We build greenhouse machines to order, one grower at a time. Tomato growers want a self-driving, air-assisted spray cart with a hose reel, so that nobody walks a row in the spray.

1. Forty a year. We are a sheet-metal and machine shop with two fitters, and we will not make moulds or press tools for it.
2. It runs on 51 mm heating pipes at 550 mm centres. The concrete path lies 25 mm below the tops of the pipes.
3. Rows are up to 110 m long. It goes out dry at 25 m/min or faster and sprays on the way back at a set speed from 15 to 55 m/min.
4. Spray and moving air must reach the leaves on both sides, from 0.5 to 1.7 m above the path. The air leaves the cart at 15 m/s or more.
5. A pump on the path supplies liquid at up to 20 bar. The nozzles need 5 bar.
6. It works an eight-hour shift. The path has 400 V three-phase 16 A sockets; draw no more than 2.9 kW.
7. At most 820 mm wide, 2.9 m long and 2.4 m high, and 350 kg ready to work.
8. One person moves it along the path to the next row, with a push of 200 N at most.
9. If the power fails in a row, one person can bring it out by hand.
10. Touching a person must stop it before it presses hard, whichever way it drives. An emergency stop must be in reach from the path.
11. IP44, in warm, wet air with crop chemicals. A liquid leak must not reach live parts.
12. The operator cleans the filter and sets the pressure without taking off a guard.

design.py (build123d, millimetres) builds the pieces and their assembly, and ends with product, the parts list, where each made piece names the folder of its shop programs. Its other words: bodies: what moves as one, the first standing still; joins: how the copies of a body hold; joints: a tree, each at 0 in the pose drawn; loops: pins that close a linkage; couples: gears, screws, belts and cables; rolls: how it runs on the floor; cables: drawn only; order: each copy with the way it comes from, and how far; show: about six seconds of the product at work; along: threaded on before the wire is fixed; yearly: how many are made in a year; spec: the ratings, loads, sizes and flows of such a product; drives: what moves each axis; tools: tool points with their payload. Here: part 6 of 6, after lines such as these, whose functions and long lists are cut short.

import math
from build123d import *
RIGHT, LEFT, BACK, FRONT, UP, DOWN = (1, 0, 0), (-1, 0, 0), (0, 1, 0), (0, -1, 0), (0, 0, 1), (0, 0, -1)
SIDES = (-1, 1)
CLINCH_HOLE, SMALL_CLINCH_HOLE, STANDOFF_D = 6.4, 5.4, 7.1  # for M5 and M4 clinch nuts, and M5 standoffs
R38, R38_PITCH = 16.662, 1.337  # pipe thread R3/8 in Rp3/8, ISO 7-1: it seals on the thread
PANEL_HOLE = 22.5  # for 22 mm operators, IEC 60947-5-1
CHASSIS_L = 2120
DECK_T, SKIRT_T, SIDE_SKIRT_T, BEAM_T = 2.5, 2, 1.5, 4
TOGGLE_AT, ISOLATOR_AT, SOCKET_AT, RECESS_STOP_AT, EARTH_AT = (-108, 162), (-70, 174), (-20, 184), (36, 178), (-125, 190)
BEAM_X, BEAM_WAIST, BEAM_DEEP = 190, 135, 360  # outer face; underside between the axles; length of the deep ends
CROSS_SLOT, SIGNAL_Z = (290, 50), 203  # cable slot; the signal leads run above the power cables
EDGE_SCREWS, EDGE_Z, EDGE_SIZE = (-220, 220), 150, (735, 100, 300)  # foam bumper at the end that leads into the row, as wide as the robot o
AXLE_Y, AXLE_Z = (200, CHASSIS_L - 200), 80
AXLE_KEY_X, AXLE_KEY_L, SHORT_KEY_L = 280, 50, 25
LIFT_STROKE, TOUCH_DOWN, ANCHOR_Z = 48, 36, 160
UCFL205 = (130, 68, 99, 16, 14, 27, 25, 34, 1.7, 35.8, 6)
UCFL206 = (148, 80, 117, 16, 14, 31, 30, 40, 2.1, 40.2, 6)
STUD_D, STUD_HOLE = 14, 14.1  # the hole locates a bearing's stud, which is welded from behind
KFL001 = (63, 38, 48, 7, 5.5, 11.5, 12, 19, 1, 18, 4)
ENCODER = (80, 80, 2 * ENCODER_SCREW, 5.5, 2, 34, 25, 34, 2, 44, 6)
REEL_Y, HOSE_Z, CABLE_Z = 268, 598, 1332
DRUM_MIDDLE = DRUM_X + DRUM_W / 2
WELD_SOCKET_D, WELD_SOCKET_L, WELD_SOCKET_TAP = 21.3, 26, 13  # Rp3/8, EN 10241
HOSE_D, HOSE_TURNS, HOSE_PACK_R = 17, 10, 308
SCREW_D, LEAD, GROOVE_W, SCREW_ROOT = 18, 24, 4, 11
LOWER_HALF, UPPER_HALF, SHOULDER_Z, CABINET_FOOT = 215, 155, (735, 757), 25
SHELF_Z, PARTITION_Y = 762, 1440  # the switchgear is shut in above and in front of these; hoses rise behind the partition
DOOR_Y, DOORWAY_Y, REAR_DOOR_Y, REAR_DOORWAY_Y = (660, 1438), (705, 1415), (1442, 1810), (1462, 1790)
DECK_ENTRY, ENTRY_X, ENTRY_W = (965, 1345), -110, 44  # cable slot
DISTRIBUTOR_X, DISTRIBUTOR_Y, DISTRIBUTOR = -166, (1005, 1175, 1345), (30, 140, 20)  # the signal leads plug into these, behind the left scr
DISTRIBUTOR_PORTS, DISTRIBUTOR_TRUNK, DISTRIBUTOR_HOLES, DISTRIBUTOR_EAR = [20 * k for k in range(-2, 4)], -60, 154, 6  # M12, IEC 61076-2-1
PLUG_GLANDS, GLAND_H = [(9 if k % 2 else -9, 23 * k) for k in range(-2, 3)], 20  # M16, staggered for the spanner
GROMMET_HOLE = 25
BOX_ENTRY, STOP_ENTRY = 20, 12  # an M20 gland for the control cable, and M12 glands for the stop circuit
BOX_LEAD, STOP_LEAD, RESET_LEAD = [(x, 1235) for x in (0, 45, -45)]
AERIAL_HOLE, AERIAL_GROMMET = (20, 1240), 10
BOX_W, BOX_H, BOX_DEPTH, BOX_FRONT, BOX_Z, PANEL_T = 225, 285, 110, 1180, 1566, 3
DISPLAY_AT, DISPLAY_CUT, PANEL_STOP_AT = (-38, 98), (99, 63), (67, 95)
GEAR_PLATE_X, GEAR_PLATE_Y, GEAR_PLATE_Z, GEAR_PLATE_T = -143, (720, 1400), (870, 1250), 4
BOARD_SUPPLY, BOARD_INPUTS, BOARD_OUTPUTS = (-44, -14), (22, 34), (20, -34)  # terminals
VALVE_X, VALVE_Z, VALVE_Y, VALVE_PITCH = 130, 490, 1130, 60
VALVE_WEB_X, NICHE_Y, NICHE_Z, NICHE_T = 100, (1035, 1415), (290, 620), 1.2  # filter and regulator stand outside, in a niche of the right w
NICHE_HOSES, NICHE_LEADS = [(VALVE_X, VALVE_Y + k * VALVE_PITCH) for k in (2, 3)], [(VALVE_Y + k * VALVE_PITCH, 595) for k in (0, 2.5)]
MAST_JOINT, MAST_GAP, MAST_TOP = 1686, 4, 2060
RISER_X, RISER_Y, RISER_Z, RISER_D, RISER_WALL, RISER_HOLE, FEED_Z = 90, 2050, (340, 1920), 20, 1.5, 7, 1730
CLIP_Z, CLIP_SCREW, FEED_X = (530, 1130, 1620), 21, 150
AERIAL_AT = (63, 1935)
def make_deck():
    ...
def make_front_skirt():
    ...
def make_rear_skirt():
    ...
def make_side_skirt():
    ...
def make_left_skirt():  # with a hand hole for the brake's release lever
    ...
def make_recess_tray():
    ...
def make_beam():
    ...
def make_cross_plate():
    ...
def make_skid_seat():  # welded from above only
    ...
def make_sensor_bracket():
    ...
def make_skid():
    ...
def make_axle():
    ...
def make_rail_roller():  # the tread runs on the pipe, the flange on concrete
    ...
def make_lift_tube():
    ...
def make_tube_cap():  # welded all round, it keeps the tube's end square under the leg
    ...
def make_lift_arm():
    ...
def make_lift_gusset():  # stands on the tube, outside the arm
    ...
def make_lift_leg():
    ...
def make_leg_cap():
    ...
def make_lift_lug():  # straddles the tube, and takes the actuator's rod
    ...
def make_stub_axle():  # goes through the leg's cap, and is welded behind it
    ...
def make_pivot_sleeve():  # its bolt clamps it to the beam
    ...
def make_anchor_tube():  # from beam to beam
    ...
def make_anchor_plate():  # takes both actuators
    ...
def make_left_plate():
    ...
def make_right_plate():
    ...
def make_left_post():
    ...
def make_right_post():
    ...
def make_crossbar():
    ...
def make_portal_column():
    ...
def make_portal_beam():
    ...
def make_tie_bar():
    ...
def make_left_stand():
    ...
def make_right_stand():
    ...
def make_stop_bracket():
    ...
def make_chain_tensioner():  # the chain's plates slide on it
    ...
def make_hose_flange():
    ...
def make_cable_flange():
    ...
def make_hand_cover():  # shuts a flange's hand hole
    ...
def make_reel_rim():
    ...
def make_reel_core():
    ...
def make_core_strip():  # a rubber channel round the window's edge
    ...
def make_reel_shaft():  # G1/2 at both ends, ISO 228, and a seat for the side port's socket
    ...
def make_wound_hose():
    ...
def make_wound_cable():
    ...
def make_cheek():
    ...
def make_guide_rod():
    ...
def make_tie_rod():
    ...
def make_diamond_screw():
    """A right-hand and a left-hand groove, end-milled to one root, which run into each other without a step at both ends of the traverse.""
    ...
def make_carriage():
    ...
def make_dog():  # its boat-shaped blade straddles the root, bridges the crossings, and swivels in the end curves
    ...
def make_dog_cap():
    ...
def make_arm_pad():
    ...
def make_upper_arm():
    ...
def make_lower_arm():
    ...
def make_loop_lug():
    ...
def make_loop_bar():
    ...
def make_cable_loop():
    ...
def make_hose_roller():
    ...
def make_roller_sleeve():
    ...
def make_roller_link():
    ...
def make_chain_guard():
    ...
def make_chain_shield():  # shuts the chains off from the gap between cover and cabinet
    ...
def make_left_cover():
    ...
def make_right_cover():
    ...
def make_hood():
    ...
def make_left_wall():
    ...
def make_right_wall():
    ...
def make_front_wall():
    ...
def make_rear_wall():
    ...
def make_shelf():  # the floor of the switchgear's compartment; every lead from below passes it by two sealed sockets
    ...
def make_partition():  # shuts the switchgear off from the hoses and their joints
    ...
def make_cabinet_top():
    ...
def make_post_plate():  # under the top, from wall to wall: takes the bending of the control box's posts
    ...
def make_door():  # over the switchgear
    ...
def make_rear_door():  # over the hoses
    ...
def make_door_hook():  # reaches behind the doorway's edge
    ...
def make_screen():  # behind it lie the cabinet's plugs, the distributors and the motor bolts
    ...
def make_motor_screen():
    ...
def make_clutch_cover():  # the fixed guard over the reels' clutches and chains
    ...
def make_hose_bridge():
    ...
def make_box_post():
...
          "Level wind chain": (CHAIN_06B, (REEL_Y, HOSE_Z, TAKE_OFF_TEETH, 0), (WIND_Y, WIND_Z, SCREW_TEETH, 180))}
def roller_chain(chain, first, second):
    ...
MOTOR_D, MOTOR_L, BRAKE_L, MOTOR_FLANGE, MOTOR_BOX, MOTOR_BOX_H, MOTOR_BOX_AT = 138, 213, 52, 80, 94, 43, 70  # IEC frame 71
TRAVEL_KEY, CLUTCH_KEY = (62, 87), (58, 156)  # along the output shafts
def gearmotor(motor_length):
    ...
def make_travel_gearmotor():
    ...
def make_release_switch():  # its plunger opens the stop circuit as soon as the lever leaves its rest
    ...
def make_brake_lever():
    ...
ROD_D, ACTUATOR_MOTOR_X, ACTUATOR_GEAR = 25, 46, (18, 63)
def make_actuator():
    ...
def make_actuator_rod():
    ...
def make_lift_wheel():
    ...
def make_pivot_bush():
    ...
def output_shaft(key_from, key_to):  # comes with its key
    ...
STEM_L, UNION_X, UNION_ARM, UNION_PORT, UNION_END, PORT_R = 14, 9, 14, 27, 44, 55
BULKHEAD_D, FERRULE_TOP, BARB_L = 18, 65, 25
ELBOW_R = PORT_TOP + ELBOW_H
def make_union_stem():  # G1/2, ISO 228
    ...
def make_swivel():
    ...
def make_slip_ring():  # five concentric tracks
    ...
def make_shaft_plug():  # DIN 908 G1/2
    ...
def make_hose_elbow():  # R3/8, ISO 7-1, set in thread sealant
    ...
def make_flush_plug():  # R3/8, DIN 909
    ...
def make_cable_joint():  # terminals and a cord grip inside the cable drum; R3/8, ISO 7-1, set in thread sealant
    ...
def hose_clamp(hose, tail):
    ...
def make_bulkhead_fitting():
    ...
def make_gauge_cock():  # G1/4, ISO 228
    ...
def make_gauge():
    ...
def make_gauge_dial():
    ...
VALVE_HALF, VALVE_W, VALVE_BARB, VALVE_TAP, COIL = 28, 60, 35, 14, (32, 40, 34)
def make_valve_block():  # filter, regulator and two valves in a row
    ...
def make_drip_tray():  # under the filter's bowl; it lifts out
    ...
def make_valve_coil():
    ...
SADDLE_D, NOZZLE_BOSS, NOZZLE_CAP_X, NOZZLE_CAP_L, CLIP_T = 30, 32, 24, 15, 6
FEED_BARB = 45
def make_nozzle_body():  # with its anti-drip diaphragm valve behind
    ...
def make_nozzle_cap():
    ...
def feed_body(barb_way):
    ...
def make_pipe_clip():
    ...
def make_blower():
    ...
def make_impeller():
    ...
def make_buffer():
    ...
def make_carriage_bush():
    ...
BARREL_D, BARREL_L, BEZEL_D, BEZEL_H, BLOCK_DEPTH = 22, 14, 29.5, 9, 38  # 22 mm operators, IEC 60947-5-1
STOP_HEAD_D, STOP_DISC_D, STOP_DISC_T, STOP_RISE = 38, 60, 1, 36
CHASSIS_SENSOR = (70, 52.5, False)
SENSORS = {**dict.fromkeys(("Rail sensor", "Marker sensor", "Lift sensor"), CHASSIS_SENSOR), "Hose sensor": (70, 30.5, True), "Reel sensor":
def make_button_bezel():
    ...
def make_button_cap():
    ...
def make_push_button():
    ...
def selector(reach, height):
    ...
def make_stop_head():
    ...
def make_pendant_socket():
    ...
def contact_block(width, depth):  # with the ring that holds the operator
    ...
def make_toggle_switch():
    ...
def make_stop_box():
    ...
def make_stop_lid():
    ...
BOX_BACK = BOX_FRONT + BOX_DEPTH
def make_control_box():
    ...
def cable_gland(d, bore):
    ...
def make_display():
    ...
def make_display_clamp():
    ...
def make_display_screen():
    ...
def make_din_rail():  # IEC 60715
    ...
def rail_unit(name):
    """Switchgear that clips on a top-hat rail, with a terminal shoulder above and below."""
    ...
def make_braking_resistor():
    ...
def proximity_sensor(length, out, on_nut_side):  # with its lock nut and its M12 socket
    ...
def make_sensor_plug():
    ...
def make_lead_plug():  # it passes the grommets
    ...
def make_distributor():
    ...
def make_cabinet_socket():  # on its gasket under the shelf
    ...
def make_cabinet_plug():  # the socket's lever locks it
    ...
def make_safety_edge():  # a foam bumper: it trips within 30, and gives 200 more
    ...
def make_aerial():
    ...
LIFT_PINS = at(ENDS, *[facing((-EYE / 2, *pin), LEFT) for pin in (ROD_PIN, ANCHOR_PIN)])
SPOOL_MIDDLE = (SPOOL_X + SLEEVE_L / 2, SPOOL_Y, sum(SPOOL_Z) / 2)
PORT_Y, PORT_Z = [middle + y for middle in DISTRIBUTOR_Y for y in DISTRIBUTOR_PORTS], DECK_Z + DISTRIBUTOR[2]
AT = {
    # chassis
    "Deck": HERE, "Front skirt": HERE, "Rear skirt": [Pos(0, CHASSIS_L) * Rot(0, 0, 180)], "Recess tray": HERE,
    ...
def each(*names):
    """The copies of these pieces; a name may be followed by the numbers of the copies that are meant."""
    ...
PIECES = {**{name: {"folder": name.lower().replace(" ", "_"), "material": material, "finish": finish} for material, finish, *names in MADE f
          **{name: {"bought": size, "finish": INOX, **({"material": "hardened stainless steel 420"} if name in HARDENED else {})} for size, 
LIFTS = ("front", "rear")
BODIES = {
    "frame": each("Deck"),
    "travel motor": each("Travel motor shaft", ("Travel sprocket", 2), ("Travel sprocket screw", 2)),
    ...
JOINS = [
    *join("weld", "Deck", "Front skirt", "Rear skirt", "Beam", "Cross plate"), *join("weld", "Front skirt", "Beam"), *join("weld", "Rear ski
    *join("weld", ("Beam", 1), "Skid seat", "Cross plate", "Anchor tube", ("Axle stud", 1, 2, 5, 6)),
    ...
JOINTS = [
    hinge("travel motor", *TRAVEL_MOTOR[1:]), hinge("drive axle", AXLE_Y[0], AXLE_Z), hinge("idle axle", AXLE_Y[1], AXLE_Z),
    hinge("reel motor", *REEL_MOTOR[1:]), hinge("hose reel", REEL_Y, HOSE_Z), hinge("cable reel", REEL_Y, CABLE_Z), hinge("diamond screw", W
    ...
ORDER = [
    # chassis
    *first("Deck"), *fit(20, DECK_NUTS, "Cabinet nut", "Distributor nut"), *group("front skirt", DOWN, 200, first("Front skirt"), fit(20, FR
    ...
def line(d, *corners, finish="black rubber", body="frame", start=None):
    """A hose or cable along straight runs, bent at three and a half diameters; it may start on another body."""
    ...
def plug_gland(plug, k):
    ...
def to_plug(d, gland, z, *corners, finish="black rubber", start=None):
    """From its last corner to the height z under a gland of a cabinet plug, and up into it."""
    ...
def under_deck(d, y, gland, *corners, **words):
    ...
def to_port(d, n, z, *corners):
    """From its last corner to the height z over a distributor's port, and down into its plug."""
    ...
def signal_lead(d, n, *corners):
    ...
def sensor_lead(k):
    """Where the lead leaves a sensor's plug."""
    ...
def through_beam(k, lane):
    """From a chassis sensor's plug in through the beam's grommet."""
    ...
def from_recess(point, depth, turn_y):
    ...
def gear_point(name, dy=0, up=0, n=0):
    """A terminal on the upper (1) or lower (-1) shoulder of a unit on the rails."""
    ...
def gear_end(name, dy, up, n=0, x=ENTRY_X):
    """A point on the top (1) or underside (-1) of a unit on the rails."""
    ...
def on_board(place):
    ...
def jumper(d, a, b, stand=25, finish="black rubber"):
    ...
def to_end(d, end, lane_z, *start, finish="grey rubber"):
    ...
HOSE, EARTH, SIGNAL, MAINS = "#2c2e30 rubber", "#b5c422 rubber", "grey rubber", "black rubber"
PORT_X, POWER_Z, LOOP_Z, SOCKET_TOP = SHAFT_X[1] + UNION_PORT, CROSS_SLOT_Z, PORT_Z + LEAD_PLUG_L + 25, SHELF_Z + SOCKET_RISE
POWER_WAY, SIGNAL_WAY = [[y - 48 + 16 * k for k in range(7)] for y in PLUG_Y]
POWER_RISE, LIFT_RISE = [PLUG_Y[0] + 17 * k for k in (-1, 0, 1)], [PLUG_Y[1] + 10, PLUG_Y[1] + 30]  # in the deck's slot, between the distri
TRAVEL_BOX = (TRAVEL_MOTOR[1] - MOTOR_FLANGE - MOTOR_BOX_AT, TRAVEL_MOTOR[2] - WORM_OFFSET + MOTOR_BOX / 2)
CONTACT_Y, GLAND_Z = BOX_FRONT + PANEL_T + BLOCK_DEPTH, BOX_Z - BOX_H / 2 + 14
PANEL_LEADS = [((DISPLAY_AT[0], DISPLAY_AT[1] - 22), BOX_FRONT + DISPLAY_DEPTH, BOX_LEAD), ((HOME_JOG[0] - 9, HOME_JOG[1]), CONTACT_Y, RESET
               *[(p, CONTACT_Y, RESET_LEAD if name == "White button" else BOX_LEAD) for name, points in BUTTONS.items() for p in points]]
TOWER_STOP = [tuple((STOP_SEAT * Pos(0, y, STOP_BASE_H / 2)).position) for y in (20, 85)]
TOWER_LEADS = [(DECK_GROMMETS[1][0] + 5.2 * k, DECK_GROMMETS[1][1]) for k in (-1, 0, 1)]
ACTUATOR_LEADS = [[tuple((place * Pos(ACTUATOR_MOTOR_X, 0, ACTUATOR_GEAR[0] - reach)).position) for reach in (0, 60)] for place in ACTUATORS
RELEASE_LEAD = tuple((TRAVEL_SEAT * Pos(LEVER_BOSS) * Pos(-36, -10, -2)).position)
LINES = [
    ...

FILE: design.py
    # 24 V for the lift: supply, protector, contactor, reversing relay, signal socket
    jumper(8, gear_point("Power supply", 15, 1), gear_point("Circuit protector", 12, 1), 20, SIGNAL),
    jumper(7, gear_point("Circuit protector", 0, -1), gear_point("Lift contactor", -10, 1), 20, SIGNAL),
    jumper(7, gear_point("Lift contactor", -10, -1), gear_point("Lift relay", 5, -1), -35, SIGNAL),
    line(8, (-100, SIGNAL_WAY[1], SOCKET_TOP), (-100, SIGNAL_WAY[1], gear_end("Lift relay", 0, -1)[2]), finish=SIGNAL),
    # 24 V for the controls
    to_end(5, gear_end("Controller", -50, 1, x=-90), 1232, gear_end("Circuit protector", 0, 1, x=-90), (*gear_end("Circuit protector", 0, 1, x=-90)[:2], 1232)),
    jumper(4, gear_point("Circuit protector", 12, -1), gear_point("Safety relay", -5, -1), 5, SIGNAL),
    jumper(6, gear_point("Safety relay", 18, -1), gear_point("Controller", -30, -1), 10, SIGNAL),
    jumper(4, gear_point("Safety relay", -16, 1), gear_point("Safety contactor", 17, -1), 70, SIGNAL),
    *[jumper(4, gear_point("Safety relay", 5 * n + 1, -1), gear_point("Inverter", 22, 1, n), 100 + 8 * n, SIGNAL) for n in (0, 1)],
    jumper(4, gear_point("Safety relay", 11, -1), gear_point("Lift contactor", 12, 1), 60, SIGNAL),
    jumper(4, gear_point("Controller", 35, -1), gear_point("Lift relay", 0, 1), 10, SIGNAL),
    *[jumper(5, gear_point("Controller", 15 * n - 15, -1), gear_point("Inverter", 20, -1, n), 80 + 10 * n, SIGNAL) for n in (0, 1)],
    jumper(4, gear_point("Controller", 20, -1), gear_point("Blower contactor", 15, 1), 35, SIGNAL),
    jumper(5, gear_point("Safety relay", 14, 1), on_board(BOARD_SUPPLY), 45, SIGNAL),
    jumper(5, gear_point("Controller", 50, -1), on_board(BOARD_INPUTS), -20, SIGNAL),
    *[to_end(10, gear_end(name, 0, -1, x=x), z, (x, SIGNAL_WAY[k], SOCKET_TOP), (x, SIGNAL_WAY[k], z)) for name, x, k, z in (("Controller", -118, 4, 1075), ("Safety relay", -100, 3, 1045))],
    line(7, (ENTRY_X, SIGNAL_WAY[6], SOCKET_TOP), (ENTRY_X, SIGNAL_WAY[6], 850), (-70, on_board(BOARD_OUTPUTS)[1], 900), (-70, *on_board(BOARD_OUTPUTS)[1:]), on_board(BOARD_OUTPUTS), finish=SIGNAL),
    # into the signal plug: the three distributors' trunks, and the two actuators
    *[to_plug(10, plug_gland(1, k), 595, (DISTRIBUTOR_X, y + DISTRIBUTOR_TRUNK, PORT_Z + GLAND_H), (DISTRIBUTOR_X, y + DISTRIBUTOR_TRUNK, 400), (DISTRIBUTOR_X, plug_gland(1, k)[1], z), finish=SIGNAL)
      for y, k, z in zip(DISTRIBUTOR_Y, (0, 1, 4), (520, 490, 490))],
    under_deck(6, LIFT_RISE[0], plug_gland(1, 2), *ACTUATOR_LEADS[0], (ACTUATOR_MOTOR_X, 1130, ACTUATOR_LEADS[0][1][2]), (ACTUATOR_MOTOR_X, 1190, POWER_Z), finish=SIGNAL, start="front actuator"),
    under_deck(6, LIFT_RISE[1], plug_gland(1, 3), *ACTUATOR_LEADS[1], (ENTRY_X, *ACTUATOR_LEADS[1][1][1:]), finish=SIGNAL, start="rear actuator"),
    # to the distributors: toggle, brake, release switch, pendant, recess stop, the five chassis sensors, reel sensors, tower stop, encoder, bumper, pressure switch and valves
    signal_lead(5, 0, *from_recess(TOGGLE_AT, 20, 110), (-118, 180, SIGNAL_Z), (-118, 800, SIGNAL_Z), (-146, 870, SIGNAL_Z)),
    signal_lead(5, 1, (-128, TRAVEL_BOX[0] - 25, TRAVEL_BOX[1]), (-128, TRAVEL_BOX[0] - 25, SIGNAL_Z), (-128, 800, SIGNAL_Z), (-152, 870, SIGNAL_Z)),
    signal_lead(5, 2, RELEASE_LEAD, (*RELEASE_LEAD[:2], SIGNAL_Z), (RELEASE_LEAD[0], 800, SIGNAL_Z), (-158, 870, SIGNAL_Z)),
    signal_lead(6, 3, *from_recess(SOCKET_AT, 25, 145), (95, 145, SIGNAL_Z)), signal_lead(5, 4, *from_recess(RECESS_STOP_AT, BLOCK_DEPTH, 130), (105, 130, SIGNAL_Z)),
    *[signal_lead(5, n, *through_beam(k, lane)) for n, k, lane in ((5, 0, 115), (6, 2, 125), (7, 3, 135), (11, 4, 155), (12, 1, 145))],
    *[signal_lead(5, 8 + k, (x, y, z), (x, y + 27, z), (x, 480, z - drop), (*TOWER_LEADS[k], z - drop - 60), (*TOWER_LEADS[k], SIGNAL_Z))
      for k, ((x, y, z), drop) in enumerate(zip(map(sensor_lead, (5, 6)), (40, 140)))],
    signal_lead(5, 10, *TOWER_STOP, (*TOWER_STOP[1][:2], 1036), (195, 100, 1036), (195, TOWER_LEADS[2][1], 1036), (*TOWER_LEADS[2], 960), (*TOWER_LEADS[2], SIGNAL_Z)),
    signal_lead(5, 13, (BEAM_X - BEAM_T - 22, AXLE_Y[1] + ENCODER[0] / 2 + 10, AXLE_Z), (BEAM_X - BEAM_T - 22, AXLE_Y[1] + 80, AXLE_Z), (135, AXLE_Y[1] + 80, SIGNAL_Z)),
    signal_lead(5, 14, (0, CHASSIS_L, EDGE_Z), (0, CHASSIS_L - 60, EDGE_Z), (0, CHASSIS_L - 160, SIGNAL_Z)),
    to_port(5, 15, 380, (VALVE_X, VALVE_Y, VALVE_Z + 70), (VALVE_X, *NICHE_LEADS[0]), (70, *NICHE_LEADS[0])),
    *[to_port(5, 16 + k, 380, (VALVE_X + 46, y - 12, VALVE_Z + COIL[2] / 2), (VALVE_X + 46, y - 12, VALVE_Z + 45),
              *[(x, NICHE_LEADS[1][0] + 3 * s, NICHE_LEADS[1][1]) for x in (VALVE_X + 46, 70)]) for k, (s, (_, y)) in enumerate(zip(SIDES, NICHE_HOSES))],
    # control box and aerial; the reset button, and the second contact of the homeward jog button, have a lead of their own to the safety relay
    to_end(11, gear_end("Controller", 0, 1), 1275, (*BOX_LEAD, GLAND_Z), (*BOX_LEAD, 1275)),
    to_end(5, gear_end("Safety relay", 12, 1), 1295, *[(PANEL_STOP_AT[0], y, BOX_Z + PANEL_STOP_AT[1]) for y in (CONTACT_Y, BOX_BACK - 15)], (PANEL_STOP_AT[0], BOX_BACK - 15, GLAND_Z + 90),
           (*STOP_LEAD, GLAND_Z + 30), (*STOP_LEAD, 1295)),
    to_end(5, gear_end("Safety relay", -12, 1), 1310, (*RESET_LEAD, GLAND_Z), (*RESET_LEAD, 1310)),
    *[line(3, (x, y, BOX_Z + z), (x, lead[1] + 2, BOX_Z + z), (*lead, GLAND_Z + 8), (*lead, GLAND_Z), finish=SIGNAL) for (x, z), y, lead in PANEL_LEADS],
    to_end(5, gear_end("Controller", 50, 1), AERIAL_HOLE[1], (*AERIAL_AT, MAST_TOP - 12), (*AERIAL_AT, MAST_TOP - 60), *[(AERIAL_HOLE[0], 1915, z) for z in (MAST_TOP - 110, AERIAL_HOLE[1])],
           (AERIAL_HOLE[0], PARTITION_Y - 60, AERIAL_HOLE[1]), finish=MAINS),
]

product = {
    "name": "Air-assisted greenhouse spraying robot with hose reel and cable reel",
    "yearly": 40,
    "pieces": PIECES,
    "bodies": BODIES,
    "joins": JOINS,
    "joints": JOINTS,
    "loops": [{"between": [f"{end} rod", f"{end} lift"], "at": list(LIFT_PINS[2 * k].position), "axis": [1, 0, 0]} for k, end in enumerate(LIFTS)],
    "couples": [
        {"follows": "drive axle", "drive": "travel motor", "between": ["Travel sprocket-1", "Travel sprocket-2"], "belt": "Travel chain-1"},
        {"follows": "hose reel", "drive": "reel motor", "between": ["Reel sprocket-1", "Slip clutch-1"], "belt": "Hose reel chain-1"},
        {"follows": "cable reel", "drive": "reel motor", "between": ["Reel sprocket-2", "Slip clutch-2"], "belt": "Cable reel chain-1"},
        {"follows": "diamond screw", "drive": "hose reel", "between": ["Screw sprocket-1", "Take-off sprocket-1"], "belt": "Level wind chain-1"},
        {"follows": "traverse", "drive": "diamond screw", "ratio": -LEAD / 360, "between": ["Dog-1", "Diamond screw-1"]},  # the sign changes at each end curve
    ],
    # It goes into the row at 30 m/min, bumper first: 0.04 m of delay and 0.12 m of braking lie within the bumper's 0.2 m. It sprays on its way home over the same track, at up to 63 m/min.
    # Magnets clipped beside the pipe, 1.5 m from its home end and 3.5 m from its far end, pass the marker sensor. Beyond either, by marker or by count, whichever comes first,
    # the speed falls to 12 m/min (0.6 m from full speed), and the safety relay watches it. From there the robot stops in 0.035 m, within either rail sensor's lead on its axle.
    # While it sprays below its set speed, the controller opens the valves once a second, for the share that the speed is of the set speed.
    "rolls": {"along": [0, 1, 0], "wheels": [["drive axle", "Rail roller-1"], ["idle axle", "Rail roller-3"]], "driven_by": "drive axle"},
    "drives": [  # the inverters give one and a half times the rated torque
        {"joint": "travel motor", "by": ["Travel gearmotor-1", "Travel motor shaft-1"], "rated": 16, "peak": 24, "speed": 1100, "brake": True},
        {"joint": "reel motor", "by": ["Reel gearmotor-1", "Reel motor shaft-1"], "rated": 21, "peak": 31, "speed": 830},
        {"joint": "impeller", "by": ["Blower-1", "Impeller-1"], "rated": 5, "peak": 11, "speed": 17100},
        *[{"joint": f"{end} rod", "by": each(("Actuator", n), ("Actuator rod", n)), "rated": 6000, "peak": 6000, "speed": 5} for n, end in enumerate(LIFTS, 1)],
    ],
    "tools": [{"on": "Lower arm-1", "at": list(SPOOL_MIDDLE), "payload_kg": 10}],
    # 400 V, 6 A, from a 16 A socket: 30 mA residual current device and emergency stop switch at the plug, upper reel, junction box, slip ring and main switch, so nothing in the cabinet is live when that is off;
    #   then power plug, terminal strip, residual current breaker, circuit breaker and safety contactor; from there, back through the power plug on 4 x 1.5 mm2 each,
    #   inverter 1 (1.2 A) to the reel motor, inverter 2 (1.2 A) to the travel motor, and the blower contactor (3.2 A) to the blower.
    #   The chopper of inverter 2 feeds the braking resistor on 2 x 1.5 mm2 while the robot slows down, or the lines pull it home. The resistor's case is earthed by the gear plate.
    # 24 V, 20 A (30 A for 4 s), from a three-phase supply behind the circuit breaker, which needs no neutral. The circuit protector splits it, so that the lift can't pull the controls down:
    #   12 A on 2 x 4 mm2 through the lift contactor and the lift relay to two actuators, 4 A each and 24 A together at the start, on 2 x 1.5 mm2 each through the signal plug;
    #   6 A for controller, display, sensors, safety relay and driver board. The board, switched by the controller, feeds the brake (0.9 A) and both valves (0.5 A each).
    #   Eighteen leads plug into three distributors, whose trunks pass the signal plug; each sensor has a plug at its own end too.
    # Safety relay: the three stop buttons on board, each on its own two channels, drop the safety contactor, the inverters' torque, the lift contactor's coil and the driver board, so the brake closes.
    #   Only the white reset button, wired to the relay, gives them back. A lead to the controller carries the relay's state, and the controller then waits for a new start.
    #   The bumper takes away torque and closes the brake likewise; the second contact of the homeward jog button, while it is held, lets the robot back off at 12 m/min.
    #   Travel has torque only while both lift sensors see their legs raised and the release switch sees the brake lever at rest. Without power that lever opens the brake.
    #   The lift contactor closes only at standstill, and never while a rail sensor sees a pipe. The encoder and the marker sensor feed the relay's speed monitor.
    # Controller inputs: the safety relay's state, encoder, rail and marker sensors, both reel sensors, pressure switch, panel buttons, lift toggle, pendant socket and aerial.
    # Earth: the incoming core is landed ahead of the power plug, on studs of its own on the tower (from the slip ring) and on the chassis (from the main switch); tower and recess tray
    #   are bonded to the chassis. From there through the plug to the terminal strip, the gear plate, the supply, the cabinet and its door; the cable drum at its junction box; each motor by its cable.
    "cables": LINES,
    "order": ORDER,
    "show": [
        {"move": {"travel motor": -720, "reel motor": 3600, "lower guide roller": 1800, "upper guide roller": -1800}, "seconds": 2.5},
        {"move": {"travel motor": 0, "reel motor": 0, "lower guide roller": 0, "upper guide roller": 0, "impeller": -3600}, "seconds": 2.5},
        {"move": {"front rod": -TOUCH_DOWN, "rear rod": -TOUCH_DOWN}, "seconds": 1},
        {"move": {"front rod": 0, "rear rod": 0}, "seconds": 1},
    ],
    "spec": {"grams": 350000, "volts": 400, "watts": 2900, "ip": 44,
             "flows": [{"of": "water", "bar": 20, "in": [DRUM_MIDDLE, REEL_Y + ELBOW_R, HOSE_Z + BARB_L - 2], "out": [PORT_X, REEL_Y + PORT_R - 2, HOSE_Z], "bore": 7},
                       {"of": "water", "bar": 5, "in": [FEED_X, RISER_Y - FEED_BARB + 2, FEED_Z], "out": list((AT["Nozzle cap"][6] * Pos(0, 0, NOZZLE_CAP_L - 1)).position), "bore": 1.2}]},
}

if __name__ == "__main__":
    beam = make_beam()
    cross_plate = make_cross_plate()
    flange_bolt_m6x30 = flange_bolt(6, 30)
    sensor_bracket = make_sensor_bracket()
    rail_sensor = proximity_sensor(*CHASSIS_SENSOR)
    sensor_plug = make_sensor_plug()
    distributor = make_distributor()
    lead_plug = make_lead_plug()
    beam_grommet = grommet(GROMMET_HOLE, 19, 3, BEAM_T)
    deck_grommet = grommet(GROMMET_HOLE, 19, 3, DECK_T)
    button_screw_m5x8 = button_screw(5, 8)
    clinch_nut_m5 = clinch_nut(5)
    cross_plate_strip = edge_strip(*CROSS_SLOT, BEAM_T)
    cap_screw_m6x12 = cap_screw(6, 12)
    toggle_nut = plain_nut(12, 18, 6)
    contacts = contact_block(30, BLOCK_DEPTH)
    axle = make_axle()
    axle_bearing = bearing_housing(UCFL205)
    axle_bearing_ring = inner_ring(UCFL205)
    set_screw_m6x6 = set_screw(6, 6)
    axle_stud = set_screw(STUD_D, STUD_L, key=False)
    flange_nut_m14 = flange_nut(STUD_D)
    rail_roller = make_rail_roller()
    roller_key = parallel_key(AXLE_KEY_L)
    roller_washer = ring(40, 8.4, PENNY_T)
    flange_bolt_m8x20 = flange_bolt(8, 20)
    travel_sprocket = sprocket(*TRAVEL_SPROCKET)
    flange_bolt_m8x16 = flange_bolt(8, 16)
    lift_tube = make_lift_tube()
    lift_arm = make_lift_arm()
    lift_lug = make_lift_lug()
    lift_gusset = make_lift_gusset()
    lift_leg = make_lift_leg()
    tube_cap = make_tube_cap()
    leg_cap = make_leg_cap()
    stub_axle = make_stub_axle()
    lift_wheel = make_lift_wheel()
    pivot_bush = make_pivot_bush()
    pivot_sleeve = make_pivot_sleeve()
    flange_bolt_m10x25 = flange_bolt(10, 25)
    actuator = make_actuator()
    actuator_rod = make_actuator_rod()
    shoulder_screw = make_shoulder_screw()
    lock_nut_m8 = lock_nut(8)
    portal_column = make_portal_column()
    tie_bar = make_tie_bar()
    left_stand = make_left_stand()
    right_stand = make_right_stand()
    flange_bolt_m10x20 = flange_bolt(10, 20)
    flange_nut_m10 = flange_nut(10)
    cap_screw_m6x16 = cap_screw(6, 16)
    bond_terminal = ring_terminal(6)
    lock_nut_m6 = lock_nut(6)
    ring_terminal_part = ring_terminal(5)
    cable_clamp = make_cable_clamp()
    button_screw_m5x10 = button_screw(5, 10)
    stop_box_washer = ring(9, 4.3, SEAL_WASHER_T)
    button_screw_m4x8 = button_screw(4, 8)
    cap_screw_m4x35 = cap_screw(4, 35)
    stop_disc = ring(STOP_DISC_D, PANEL_HOLE, STOP_DISC_T)
    button_bezel = make_button_bezel()
    stop_head = make_stop_head()
    reel_shaft = make_reel_shaft()
    reel_core = make_reel_core()
    hose_flange = make_hose_flange()
    cable_flange = make_cable_flange()
    reel_rim = make_reel_rim()
    core_strip = make_core_strip()
    hand_cover = make_hand_cover()
    weld_socket = ring(WELD_SOCKET_D, R38, WELD_SOCKET_L)
    shaft_plug = make_shaft_plug()
    hose_clamp_part = hose_clamp(HOSE_D, 10.5)
    gauge_hose_clamp = hose_clamp(8, 6)
    reel_sprocket = sprocket(*REEL_SPROCKET)
    reel_bearing = bearing_housing(UCFL206)
    reel_bearing_ring = inner_ring(UCFL206)
    union_stem = make_union_stem()
    cap_screw_m6x65 = cap_screw(6, 65)
    slip_clutch = make_slip_clutch()
    chain_tensioner = make_chain_tensioner()
    flange_bolt_m8x30 = flange_bolt(8, 30)
    cheek = make_cheek()
    guide_rod = make_guide_rod()
    tie_rod = make_tie_rod()
    cap_screw_m6x10 = cap_screw(6, 10)
    screw_bearing = bearing_housing(KFL001)
    screw_bearing_ring = inner_ring(KFL001)
    set_screw_m4x4 = set_screw(4, 4)
    carriage_bush = make_carriage_bush()
    cap_screw_m4x12 = cap_screw(4, 12)
    arm_pad = make_arm_pad()
    roller_sleeve = make_roller_sleeve()
    hose_roller = make_hose_roller()
    cover_washer = ring(12, 6.4, WASHER_T)
    door_hook = make_door_hook()
    door_cup = make_door_cup()
    cap_screw_m5x12 = cap_screw(5, 12)
    cabinet_socket = make_cabinet_socket()
    cabinet_plug = make_cabinet_plug()
    flange_bolt_m8x55 = flange_bolt(8, 55)
    box_gland = cable_gland(BOX_ENTRY, 11.1)
    stop_gland = cable_gland(STOP_ENTRY, 5.1)
    stop_gland_nut = plain_nut(STOP_ENTRY, 17, 5)
    mast_ear = make_mast_ear()
    bulkhead_fitting = make_bulkhead_fitting()
    bulkhead_nut = plain_nut(BULKHEAD_D, 24, 6)
    box_post = make_box_post()
    box_washer = ring(10, 5.3, SEAL_WASHER_T)
    button_screw_m5x35 = button_screw(5, 35)
    post_cap = make_post_cap()
    lock_nut_m5 = lock_nut(5)
    button_screw_m4x12 = button_screw(4, 12)
    black_selector = selector(14, 14)
    push_button = make_push_button()
    plate_standoff = ring(STANDOFF_D, 5, GEAR_PLATE_X + UPPER_HALF)
    din_rail = make_din_rail()
    inverter = rail_unit("Inverter")
    board_standoff = make_board_standoff()
    button_screw_m3x6 = button_screw(3, 6)
    buffer = make_buffer()
    flange_nut_m8 = flange_nut(8)
    valve_coil = make_valve_coil()
    niche_end = make_niche_end()
    niche_grommet = grommet(GROMMET_HOLE, HOSE_D + 0.1, 3, NICHE_T)
    sleeve_half = make_sleeve_half()
    air_outlet = make_air_outlet()
    wire_bracket = make_wire_bracket()
    clinch_nut_m4 = clinch_nut(4)
    riser = make_riser()
    riser_cap = make_riser_cap()
    flush_plug = make_flush_plug()
    nozzle_body = make_nozzle_body()
    nozzle_cap = make_nozzle_cap()
    riser_feed = feed_body(FRONT)
    pipe_clip = make_pipe_clip()
    button_screw_m5x12 = button_screw(5, 12)
    assembly = Compound(children=[
        AT["Deck"][0] * make_deck(),  # Deck-1
        AT["Front skirt"][0] * make_front_skirt(),  # Front skirt-1
        AT["Rear skirt"][0] * make_rear_skirt(),  # Rear skirt-1
        AT["Recess tray"][0] * make_recess_tray(),  # Recess tray-1
        AT["Side skirt"][0] * make_side_skirt(),  # Side skirt-1
        AT["Left skirt"][0] * make_left_skirt(),  # Left skirt-1
        *[place * beam for place in AT["Beam"]],  # Beam
        *[place * cross_plate for place in AT["Cross plate"]],  # Cross plate
        AT["Skid seat"][0] * make_skid_seat(),  # Skid seat-1
        AT["Skid"][0] * make_skid(),  # Skid-1
        *[place * flange_bolt_m6x30 for place in AT["Skid bolt"]],  # Skid bolt
        *[place * sensor_bracket for place in AT["Sensor bracket"]],  # Sensor bracket
        *[place * rail_sensor for place in AT["Rail sensor"]],  # Rail sensor
        AT["Marker sensor"][0] * rail_sensor,  # Marker sensor-1
        *[place * rail_sensor for place in AT["Lift sensor"]],  # Lift sensor
        *[place * sensor_plug for place in AT["Sensor plug"]],  # Sensor plug
        *[place * distributor for place in AT["Distributor"]],  # Distributor
        *[place * button_screw_m4x12 for place in AT["Distributor screw"]],  # Distributor screw
        *[place * clinch_nut_m4 for place in AT["Distributor nut"]],  # Distributor nut
        *[place * lead_plug for place in AT["Lead plug"]],  # Lead plug
        *[place * button_screw_m5x8 for place in AT["Skirt screw"]],  # Skirt screw
        *[place * clinch_nut_m5 for place in AT["Skirt nut"]],  # Skirt nut
        *[place * cross_plate_strip for place in AT["Cross plate strip"]],  # Cross plate strip
        AT["Deck strip"][0] * edge_strip(DECK_ENTRY[1] - DECK_ENTRY[0], ENTRY_W, DECK_T),  # Deck strip-1
        *[place * button_screw_m5x8 for place in AT["Tray screw"]],  # Tray screw
        *[place * clinch_nut_m5 for place in AT["Tray nut"]],  # Tray nut
        *[place * beam_grommet for place in AT["Beam grommet"]],  # Beam grommet
        *[place * deck_grommet for place in AT["Deck grommet"]],  # Deck grommet
        AT["Safety edge"][0] * make_safety_edge(),  # Safety edge-1
        *[place * cap_screw_m6x12 for place in AT["Edge screw"]],  # Edge screw
        AT["Toggle switch"][0] * make_toggle_switch(),  # Toggle switch-1
        AT["Toggle nut"][0] * toggle_nut,  # Toggle nut-1
        AT["Main switch handle"][0] * selector(30, 20),  # Main switch handle-1
        AT["Main switch"][0] * contact_block(40, 55),  # Main switch-1
        AT["Pendant socket"][0] * make_pendant_socket(),  # Pendant socket-1
        AT["Socket insert"][0] * contact_block(26, 25),  # Socket insert-1
        *[place * axle for place in AT["Axle"]],  # Axle
        *[place * axle_bearing for place in AT["Axle bearing"]],  # Axle bearing
        *[place * axle_bearing_ring for place in AT["Axle bearing ring"]],  # Axle bearing ring
        *[place * set_screw_m6x6 for place in AT["Axle grub screw"]],  # Axle grub screw
        *[place * axle_stud for place in AT["Axle stud"]],  # Axle stud
        *[place * flange_nut_m14 for place in AT["Axle bearing nut"]],  # Axle bearing nut
        *[place * rail_roller for place in AT["Rail roller"]],  # Rail roller
        *[place * roller_key for place in AT["Roller key"]],  # Roller key
        *[place * roller_washer for place in AT["Roller washer"]],  # Roller washer
        *[place * flange_bolt_m8x20 for place in AT["Roller bolt"]],  # Roller bolt

        AT["Sprocket key"][0] * parallel_key(SHORT_KEY_L),  # Sprocket key-1
        *[place * travel_sprocket for place in AT["Travel sprocket"]],  # Travel sprocket
        *[place * set_screw_m6x6 for place in AT["Travel sprocket screw"]],  # Travel sprocket screw
        AT["Travel gearmotor"][0] * make_travel_gearmotor(),  # Travel gearmotor-1
        AT["Brake lever"][0] * make_brake_lever(),  # Brake lever-1
        AT["Release switch"][0] * make_release_switch(),  # Release switch-1
        AT["Travel motor shaft"][0] * output_shaft(*TRAVEL_KEY),  # Travel motor shaft-1
        *[place * flange_bolt_m8x16 for place in AT["Travel motor bolt"]],  # Travel motor bolt
        AT["Travel chain"][0] * roller_chain(*CHAINS["Travel chain"]),  # Travel chain-1
        AT["Encoder"][0] * make_encoder(),  # Encoder-1
        AT["Encoder hub"][0] * inner_ring(ENCODER),  # Encoder hub-1
        AT["Encoder grub screw"][0] * set_screw_m6x6,  # Encoder grub screw-1
        AT["Encoder screw"][0] * button_screw_m5x8,  # Encoder screw-1
        *[place * lift_tube for place in AT["Lift tube"]],  # Lift tube
        *[place * lift_arm for place in AT["Lift arm"]],  # Lift arm
        *[place * lift_lug for place in AT["Lift lug"]],  # Lift lug
        *[place * lift_gusset for place in AT["Lift gusset"]],  # Lift gusset
        *[place * lift_leg for place in AT["Lift leg"]],  # Lift leg
        *[place * tube_cap for place in AT["Tube cap"]],  # Tube cap
        *[place * leg_cap for place in AT["Leg cap"]],  # Leg cap
        *[place * stub_axle for place in AT["Stub axle"]],  # Stub axle
        *[place * lift_wheel for place in AT["Lift wheel"]],  # Lift wheel
        *[place * roller_washer for place in AT["Wheel washer"]],  # Wheel washer
        *[place * flange_bolt_m8x20 for place in AT["Wheel bolt"]],  # Wheel bolt
        *[place * pivot_bush for place in AT["Pivot bush"]],  # Pivot bush
        *[place * pivot_sleeve for place in AT["Pivot sleeve"]],  # Pivot sleeve
        *[place * flange_bolt_m10x25 for place in AT["Pivot bolt"]],  # Pivot bolt
        *[place * flange_nut_m10 for place in AT["Pivot nut"]],  # Pivot nut
        AT["Anchor tube"][0] * make_anchor_tube(),  # Anchor tube-1
        AT["Anchor plate"][0] * make_anchor_plate(),  # Anchor plate-1
        *[place * actuator for place in AT["Actuator"]],  # Actuator
        *[place * actuator_rod for place in AT["Actuator rod"]],  # Actuator rod
        *[place * shoulder_screw for place in AT["Actuator pin"]],  # Actuator pin
        *[place * lock_nut_m8 for place in AT["Actuator nut"]],  # Actuator nut
        AT["Left plate"][0] * make_left_plate(),  # Left plate-1
        AT["Right plate"][0] * make_right_plate(),  # Right plate-1
        AT["Left post"][0] * make_left_post(),  # Left post-1
        AT["Right post"][0] * make_right_post(),  # Right post-1
        AT["Crossbar"][0] * make_crossbar(),  # Crossbar-1
        *[place * tie_bar for place in AT["Tie bar"]],  # Tie bar
        *[place * portal_column for place in AT["Portal column"]],  # Portal column
        AT["Portal beam"][0] * make_portal_beam(),  # Portal beam-1
        *[place * left_stand for place in AT["Left stand"]],  # Left stand
        *[place * right_stand for place in AT["Right stand"]],  # Right stand
        AT["Stop bracket"][0] * make_stop_bracket(),  # Stop bracket-1
        *[place * button_screw_m5x12 for place in AT["Bracket screw"]],  # Bracket screw
        *[place * flange_bolt_m10x20 for place in AT["Foot bolt"]],  # Foot bolt
        *[place * flange_nut_m10 for place in AT["Foot nut"]],  # Foot nut
        *[place * cap_screw_m6x16 for place in AT["Bond screw"]],  # Bond screw
        *[place * bond_terminal for place in AT["Bond terminal"]],  # Bond terminal
        *[place * lock_nut_m6 for place in AT["Bond nut"]],  # Bond nut
        *[place * ring_terminal_part for place in AT["Ring terminal"]],  # Ring terminal
        *[place * button_screw_m5x8 for place in AT["Earth screw"]],  # Earth screw
        *[place * cable_clamp for place in AT["Cable clamp"]],  # Cable clamp
        AT["Chain shield"][0] * make_chain_shield(),  # Chain shield-1
        *[place * clinch_nut_m5 for place in AT["Shield nut"]],  # Shield nut
        *[place * button_screw_m5x10 for place in AT["Shield screw"]],  # Shield screw
        AT["Stop box"][0] * make_stop_box(),  # Stop box-1
        *[place * stop_gland for place in AT["Stop gland"]],  # Stop gland
        *[place * stop_gland_nut for place in AT["Stop gland nut"]],  # Stop gland nut
        *[place * stop_box_washer for place in AT["Stop box washer"]],  # Stop box washer
        *[place * button_screw_m4x8 for place in AT["Stop box screw"]],  # Stop box screw
        AT["Stop lid"][0] * make_stop_lid(),  # Stop lid-1
        *[place * cap_screw_m4x35 for place in AT["Stop lid screw"]],  # Stop lid screw
        *[place * stop_disc for place in AT["Stop disc"]],  # Stop disc
        *[place * button_bezel for place in AT["Stop collar"]],  # Stop collar
        *[place * stop_head for place in AT["Stop head"]],  # Stop head
        *[place * contacts for place in AT["Stop contacts"]],  # Stop contacts
        *[place * reel_shaft for place in AT["Reel shaft"]],  # Reel shaft
        *[place * reel_core for place in AT["Reel core"]],  # Reel core
        *[place * core_strip for place in AT["Core strip"]],  # Core strip
        *[place * weld_socket for place in AT["Weld socket"]],  # Weld socket
        *[place * hand_cover for place in AT["Hand cover"]],  # Hand cover
        *[place * button_screw_m4x8 for place in AT["Hand cover screw"]],  # Hand cover screw
        *[place * clinch_nut_m4 for place in AT["Hand cover nut"]],  # Hand cover nut
        *[place * hose_flange for place in AT["Hose flange"]],  # Hose flange
        *[place * cable_flange for place in AT["Cable flange"]],  # Cable flange
        *[place * reel_rim for place in AT["Reel rim"]],  # Reel rim
        AT["Wound hose"][0] * make_wound_hose(),  # Wound hose-1
        AT["Wound cable"][0] * make_wound_cable(),  # Wound cable-1
        AT["Hose elbow"][0] * make_hose_elbow(),  # Hose elbow-1
        AT["Cable joint"][0] * make_cable_joint(),  # Cable joint-1
        *[place * shaft_plug for place in AT["Shaft plug"]],  # Shaft plug
        *[place * hose_clamp_part for place in AT["Hose clamp"]],  # Hose clamp
        *[place * gauge_hose_clamp for place in AT["Gauge hose clamp"]],  # Gauge hose clamp
        *[place * roller_key for place in AT["Reel key"]],  # Reel key
        *[place * reel_sprocket for place in AT["Reel sprocket"]],  # Reel sprocket
        *[place * set_screw_m6x6 for place in AT["Reel sprocket screw"]],  # Reel sprocket screw
        AT["Take-off sprocket"][0] * sprocket(*TAKE_OFF_SPROCKET),  # Take-off sprocket-1
        AT["Take-off screw"][0] * set_screw_m6x6,  # Take-off screw-1
        *[place * reel_bearing for place in AT["Reel bearing"]],  # Reel bearing
        *[place * reel_bearing_ring for place in AT["Reel bearing ring"]],  # Reel bearing ring
        *[place * set_screw_m6x6 for place in AT["Reel grub screw"]],  # Reel grub screw
        *[place * axle_stud for place in AT["Reel stud"]],  # Reel stud
        *[place * flange_nut_m14 for place in AT["Reel bearing nut"]],  # Reel bearing nut
        AT["Swivel"][0] * make_swivel(),  # Swivel-1
        AT["Swivel stem"][0] * union_stem,  # Swivel stem-1
        AT["Slip ring"][0] * make_slip_ring(),  # Slip ring-1
        AT["Slip ring rotor"][0] * union_stem,  # Slip ring rotor-1
        *[place * cap_screw_m6x65 for place in AT["Torque arm screw"]],  # Torque arm screw
        AT["Hose sensor"][0] * proximity_sensor(*SENSORS["Hose sensor"]),  # Hose sensor-1
        AT["Reel sensor"][0] * proximity_sensor(*SENSORS["Reel sensor"]),  # Reel sensor-1
        AT["Reel gearmotor"][0] * gearmotor(MOTOR_L),  # Reel gearmotor-1
        AT["Reel motor shaft"][0] * output_shaft(*CLUTCH_KEY),  # Reel motor shaft-1
        *[place * flange_bolt_m8x16 for place in AT["Reel motor bolt"]],  # Reel motor bolt
        *[place * slip_clutch for place in AT["Slip clutch"]],  # Slip clutch
        *[place * set_screw_m6x6 for place in AT["Clutch screw"]],  # Clutch screw
        AT["Hose reel chain"][0] * roller_chain(*CHAINS["Hose reel chain"]),  # Hose reel chain-1
        AT["Cable reel chain"][0] * roller_chain(*CHAINS["Cable reel chain"]),  # Cable reel chain-1
        AT["Level wind chain"][0] * roller_chain(*CHAINS["Level wind chain"]),  # Level wind chain-1
        *[place * chain_tensioner for place in AT["Chain tensioner"]],  # Chain tensioner
        *[place * flange_bolt_m8x30 for place in AT["Tensioner bolt"]],  # Tensioner bolt
        *[place * cheek for place in AT["Cheek"]],  # Cheek
        *[place * guide_rod for place in AT["Guide rod"]],  # Guide rod
        *[place * cap_screw_m6x16 for place in AT["Guide rod screw"]],  # Guide rod screw
        *[place * tie_rod for place in AT["Tie rod"]],  # Tie rod
        *[place * cap_screw_m6x16 for place in AT["Tie rod screw"]],  # Tie rod screw
        AT["Cheek screw"][0] * cap_screw_m6x10,  # Cheek screw-1
        AT["Diamond screw"][0] * make_diamond_screw(),  # Diamond screw-1
        *[place * screw_bearing for place in AT["Screw bearing"]],  # Screw bearing
        *[place * screw_bearing_ring for place in AT["Screw bearing ring"]],  # Screw bearing ring
        *[place * set_screw_m4x4 for place in AT["Screw grub screw"]],  # Screw grub screw
        *[place * cap_screw_m6x10 for place in AT["Screw bearing screw"]],  # Screw bearing screw
        AT["Screw sprocket"][0] * sprocket(*SCREW_SPROCKET),  # Screw sprocket-1
        AT["Screw sprocket screw"][0] * set_screw_m6x6,  # Screw sprocket screw-1
        AT["Carriage"][0] * make_carriage(),  # Carriage-1
        *[place * carriage_bush for place in AT["Carriage bush"]],  # Carriage bush
        *[place * button_screw_m3x6 for place in AT["Keeper screw"]],  # Keeper screw
        AT["Dog"][0] * make_dog(),  # Dog-1
        AT["Dog cap"][0] * make_dog_cap(),  # Dog cap-1
        *[place * cap_screw_m4x12 for place in AT["Dog cap screw"]],  # Dog cap screw
        *[place * arm_pad for place in AT["Arm pad"]],  # Arm pad
        *[place * cap_screw_m6x16 for place in AT["Pad screw"]],  # Pad screw
        AT["Upper arm"][0] * make_upper_arm(),  # Upper arm-1
        AT["Lower arm"][0] * make_lower_arm(),  # Lower arm-1
        AT["Loop lug"][0] * make_loop_lug(),  # Loop lug-1
        AT["Loop bar"][0] * make_loop_bar(),  # Loop bar-1
        AT["Cable loop"][0] * make_cable_loop(),  # Cable loop-1
        AT["Loop bolt"][0] * cap_screw(8, 25),  # Loop bolt-1
        AT["Loop nut"][0] * lock_nut_m8,  # Loop nut-1
        *[place * roller_sleeve for place in AT["Roller sleeve"]],  # Roller sleeve
        *[place * hose_roller for place in AT["Hose roller"]],  # Hose roller
        AT["Roller link"][0] * make_roller_link(),  # Roller link-1
        *[place * cap_screw_m6x65 for place in AT["Hose roller screw"]],  # Hose roller screw
        *[place * lock_nut_m6 for place in AT["Hose roller nut"]],  # Hose roller nut
        AT["Chain guard"][0] * make_chain_guard(),  # Chain guard-1
        *[place * clinch_nut_m5 for place in AT["Guard nut"]],  # Guard nut
        *[place * button_screw_m5x10 for place in AT["Guard screw"]],  # Guard screw
        AT["Left cover"][0] * make_left_cover(),  # Left cover-1
        AT["Right cover"][0] * make_right_cover(),  # Right cover-1
        AT["Hood"][0] * make_hood(),  # Hood-1
        *[place * cover_washer for place in AT["Cover washer"]],  # Cover washer
        *[place * cap_screw_m6x12 for place in AT["Cover screw"]],  # Cover screw
        AT["Left wall"][0] * make_left_wall(),  # Left wall-1
        AT["Right wall"][0] * make_right_wall(),  # Right wall-1
        AT["Front wall"][0] * make_front_wall(),  # Front wall-1
        AT["Rear wall"][0] * make_rear_wall(),  # Rear wall-1
        AT["Shelf"][0] * make_shelf(),  # Shelf-1
        AT["Partition"][0] * make_partition(),  # Partition-1
        AT["Cabinet top"][0] * make_cabinet_top(),  # Cabinet top-1
        AT["Door"][0] * make_door(),  # Door-1
        AT["Rear door"][0] * make_rear_door(),  # Rear door-1
        *[place * door_hook for place in AT["Door hook"]],  # Door hook
        *[place * button_screw_m5x8 for place in AT["Cabinet screw"]],  # Cabinet screw
        *[place * clinch_nut_m5 for place in AT["Cabinet nut"]],  # Cabinet nut
        AT["Shelf nut"][0] * clinch_nut_m5,  # Shelf nut-1
        *[place * cabinet_socket for place in AT["Cabinet socket"]],  # Cabinet socket
        *[place * cabinet_plug for place in AT["Cabinet plug"]],  # Cabinet plug
        *[place * button_screw_m4x8 for place in AT["Socket screw"]],  # Socket screw
        *[place * clinch_nut_m4 for place in AT["Socket nut"]],  # Socket nut
        AT["Post plate"][0] * make_post_plate(),  # Post plate-1
        AT["Door seal"][0] * door_seal(*DOORWAY_Y),  # Door seal-1
        AT["Rear door seal"][0] * door_seal(*REAR_DOORWAY_Y),  # Rear door seal-1
        AT["Screen"][0] * make_screen(),  # Screen-1
        AT["Motor screen"][0] * make_motor_screen(),  # Motor screen-1
        AT["Clutch cover"][0] * make_clutch_cover(),  # Clutch cover-1
        *[place * clinch_nut_m5 for place in AT["Screen nut"]],  # Screen nut
        *[place * button_screw_m5x8 for place in AT["Screen screw"]],  # Screen screw
        *[place * clinch_nut_m5 for place in AT["Door nut"]],  # Door nut
        *[place * door_cup for place in AT["Door cup"]],  # Door cup
        *[place * cap_screw_m5x12 for place in AT["Door screw"]],  # Door screw
        AT["Door earth screw"][0] * button_screw_m5x12,  # Door earth screw-1
        AT["Door earth nut"][0] * lock_nut_m5,  # Door earth nut-1
        AT["Grommet"][0] * grommet(GROMMET_HOLE, HOSE_D + 0.1, 3),  # Grommet-1
        AT["Hose bridge"][0] * make_hose_bridge(),  # Hose bridge-1
        *[place * flange_bolt_m8x55 for place in AT["Bridge bolt"]],  # Bridge bolt
        *[place * flange_nut_m8 for place in AT["Bridge nut"]],  # Bridge nut
        *[place * bulkhead_fitting for place in AT["Bulkhead fitting"]],  # Bulkhead fitting
        *[place * bulkhead_nut for place in AT["Bulkhead nut"]],  # Bulkhead nut
        AT["Gauge cock"][0] * make_gauge_cock(),  # Gauge cock-1
        AT["Gauge"][0] * make_gauge(),  # Gauge-1
        AT["Gauge dial"][0] * make_gauge_dial(),  # Gauge dial-1
        *[place * box_post for place in AT["Box post"]],  # Box post
        AT["Control box"][0] * make_control_box(),  # Control box-1
        *[place * box_washer for place in AT["Box washer"]],  # Box washer
        *[place * button_screw_m5x35 for place in AT["Box screw"]],  # Box screw
        *[place * post_cap for place in AT["Post cap"]],  # Post cap
        *[place * lock_nut_m5 for place in AT["Box nut"]],  # Box nut
        *[place * box_gland for place in AT["Box gland"]],  # Box gland
        AT["Box gland nut"][0] * plain_nut(BOX_ENTRY, 24, 5),  # Box gland nut-1
        AT["Control panel"][0] * make_control_panel(),  # Control panel-1
        *[place * button_screw_m4x12 for place in AT["Panel screw"]],  # Panel screw
        AT["Display"][0] * make_display(),  # Display-1
        AT["Display screen"][0] * make_display_screen(),  # Display screen-1
        AT["Display clamp"][0] * make_display_clamp(),  # Display clamp-1
        *[place * button_screw_m4x8 for place in AT["Display screw"]],  # Display screw
        AT["Black selector"][0] * black_selector,  # Black selector-1
        AT["Green button"][0] * make_button_cap(),  # Green button-1
        AT["Green button bezel"][0] * button_bezel,  # Green button bezel-1
        AT["White button"][0] * push_button,  # White button-1
        *[place * push_button for place in AT["Black button"]],  # Black button
        *[place * black_selector for place in AT["White selector"]],  # White selector
        *[place * contacts for place in AT["Contact block"]],  # Contact block
        AT["Gear plate"][0] * make_gear_plate(),  # Gear plate-1
        *[place * plate_standoff for place in AT["Plate standoff"]],  # Plate standoff
        *[place * button_screw_m5x10 for place in AT["Gear plate screw"]],  # Gear plate screw
        *[place * din_rail for place in AT["DIN rail"]],  # DIN rail
        *[place * button_screw_m4x8 for place in AT["Rail screw"]],  # Rail screw
        *[place * inverter for place in AT["Inverter"]],  # Inverter
        AT["Terminal strip"][0] * rail_unit("Terminal strip"),  # Terminal strip-1
        AT["Blower contactor"][0] * rail_unit("Blower contactor"),  # Blower contactor-1
        AT["Residual current breaker"][0] * rail_unit("Residual current breaker"),  # Residual current breaker-1
        AT["Circuit breaker"][0] * rail_unit("Circuit breaker"),  # Circuit breaker-1
        AT["Safety contactor"][0] * rail_unit("Safety contactor"),  # Safety contactor-1
        AT["Power supply"][0] * rail_unit("Power supply"),  # Power supply-1
        AT["Circuit protector"][0] * rail_unit("Circuit protector"),  # Circuit protector-1
        AT["Lift contactor"][0] * rail_unit("Lift contactor"),  # Lift contactor-1
        AT["Lift relay"][0] * rail_unit("Lift relay"),  # Lift relay-1
        AT["Safety relay"][0] * rail_unit("Safety relay"),  # Safety relay-1
        AT["Controller"][0] * rail_unit("Controller"),  # Controller-1
        AT["Braking resistor"][0] * make_braking_resistor(),  # Braking resistor-1
        *[place * button_screw_m4x8 for place in AT["Resistor screw"]],  # Resistor screw
        AT["Driver board"][0] * make_driver_board(),  # Driver board-1
        *[place * board_standoff for place in AT["Board standoff"]],  # Board standoff
        *[place * button_screw_m3x6 for place in AT["Board screw"]],  # Board screw
        AT["Blower"][0] * make_blower(),  # Blower-1
        AT["Impeller"][0] * make_impeller(),  # Impeller-1
        AT["Blower gasket"][0] * make_blower_gasket(),  # Blower gasket-1
        *[place * buffer for place in AT["Buffer"]],  # Buffer
        *[place * flange_bolt_m8x16 for place in AT["Blower bolt"]],  # Blower bolt
        *[place * flange_nut_m8 for place in AT["Buffer nut"]],  # Buffer nut
        AT["Valve bracket"][0] * make_valve_bracket(),  # Valve bracket-1
        *[place * niche_end for place in AT["Niche end"]],  # Niche end
        *[place * niche_grommet for place in AT["Niche grommet"]],  # Niche grommet
        AT["Drip tray"][0] * make_drip_tray(),  # Drip tray-1
        AT["Valve block"][0] * make_valve_block(),  # Valve block-1
        *[place * valve_coil for place in AT["Valve coil"]],  # Valve coil
        *[place * cap_screw_m6x12 for place in AT["Valve screw"]],  # Valve screw
        AT["Mast foot"][0] * make_mast_foot(),  # Mast foot-1
        AT["Lower mast"][0] * make_lower_mast(),  # Lower mast-1
        AT["Upper mast"][0] * make_upper_mast(),  # Upper mast-1
        AT["Lower back"][0] * make_lower_back(),  # Lower back-1
        AT["Upper back"][0] * make_upper_back(),  # Upper back-1
        AT["Mast band"][0] * make_mast_band(),  # Mast band-1
        *[place * sleeve_half for place in AT["Sleeve half"]],  # Sleeve half
        AT["Mast lid"][0] * make_mast_lid(),  # Mast lid-1
        AT["Mast fin"][0] * make_mast_fin(),  # Mast fin-1
        *[place * air_outlet for place in AT["Air outlet"]],  # Air outlet
        *[place * wire_bracket for place in AT["Wire bracket"]],  # Wire bracket
        AT["Guard wire"][0] * make_guard_wire(),  # Guard wire-1
        *[place * button_screw_m4x8 for place in AT["Band screw"]],  # Band screw
        *[place * button_screw_m4x8 for place in AT["Upper mast screw"]],  # Upper mast screw
        *[place * clinch_nut_m4 for place in AT["Sleeve nut"]],  # Sleeve nut
        *[place * mast_ear for place in AT["Mast ear"]],  # Mast ear
        *[place * clinch_nut_m5 for place in AT["Stay nut"]],  # Stay nut
        *[place * button_screw_m5x8 for place in AT["Stay screw"]],  # Stay screw
        *[place * flange_bolt_m8x16 for place in AT["Mast bolt"]],  # Mast bolt
        *[place * flange_nut_m8 for place in AT["Mast nut"]],  # Mast nut
        AT["Aerial"][0] * make_aerial(),  # Aerial-1
        AT["Aerial nut"][0] * toggle_nut,  # Aerial nut-1
        AT["Aerial grommet"][0] * grommet(AERIAL_GROMMET, 5.1, 2),  # Aerial grommet-1
        *[place * riser for place in AT["Riser"]],  # Riser
        *[place * riser_cap for place in AT["Riser cap"]],  # Riser cap
        *[place * flush_plug for place in AT["Flush plug"]],  # Flush plug
        *[place * nozzle_body for place in AT["Nozzle body"]],  # Nozzle body
        *[place * nozzle_cap for place in AT["Nozzle cap"]],  # Nozzle cap
        *[place * riser_feed for place in AT["Riser feed"]],  # Riser feed
        *[place * pipe_clip for place in AT["Pipe clip"]],  # Pipe clip
        *[place * button_screw_m5x12 for place in AT["Clip screw"]],  # Clip screw
        *[place * clinch_nut_m5 for place in AT["Clip nut"]],  # Clip nut
    ])
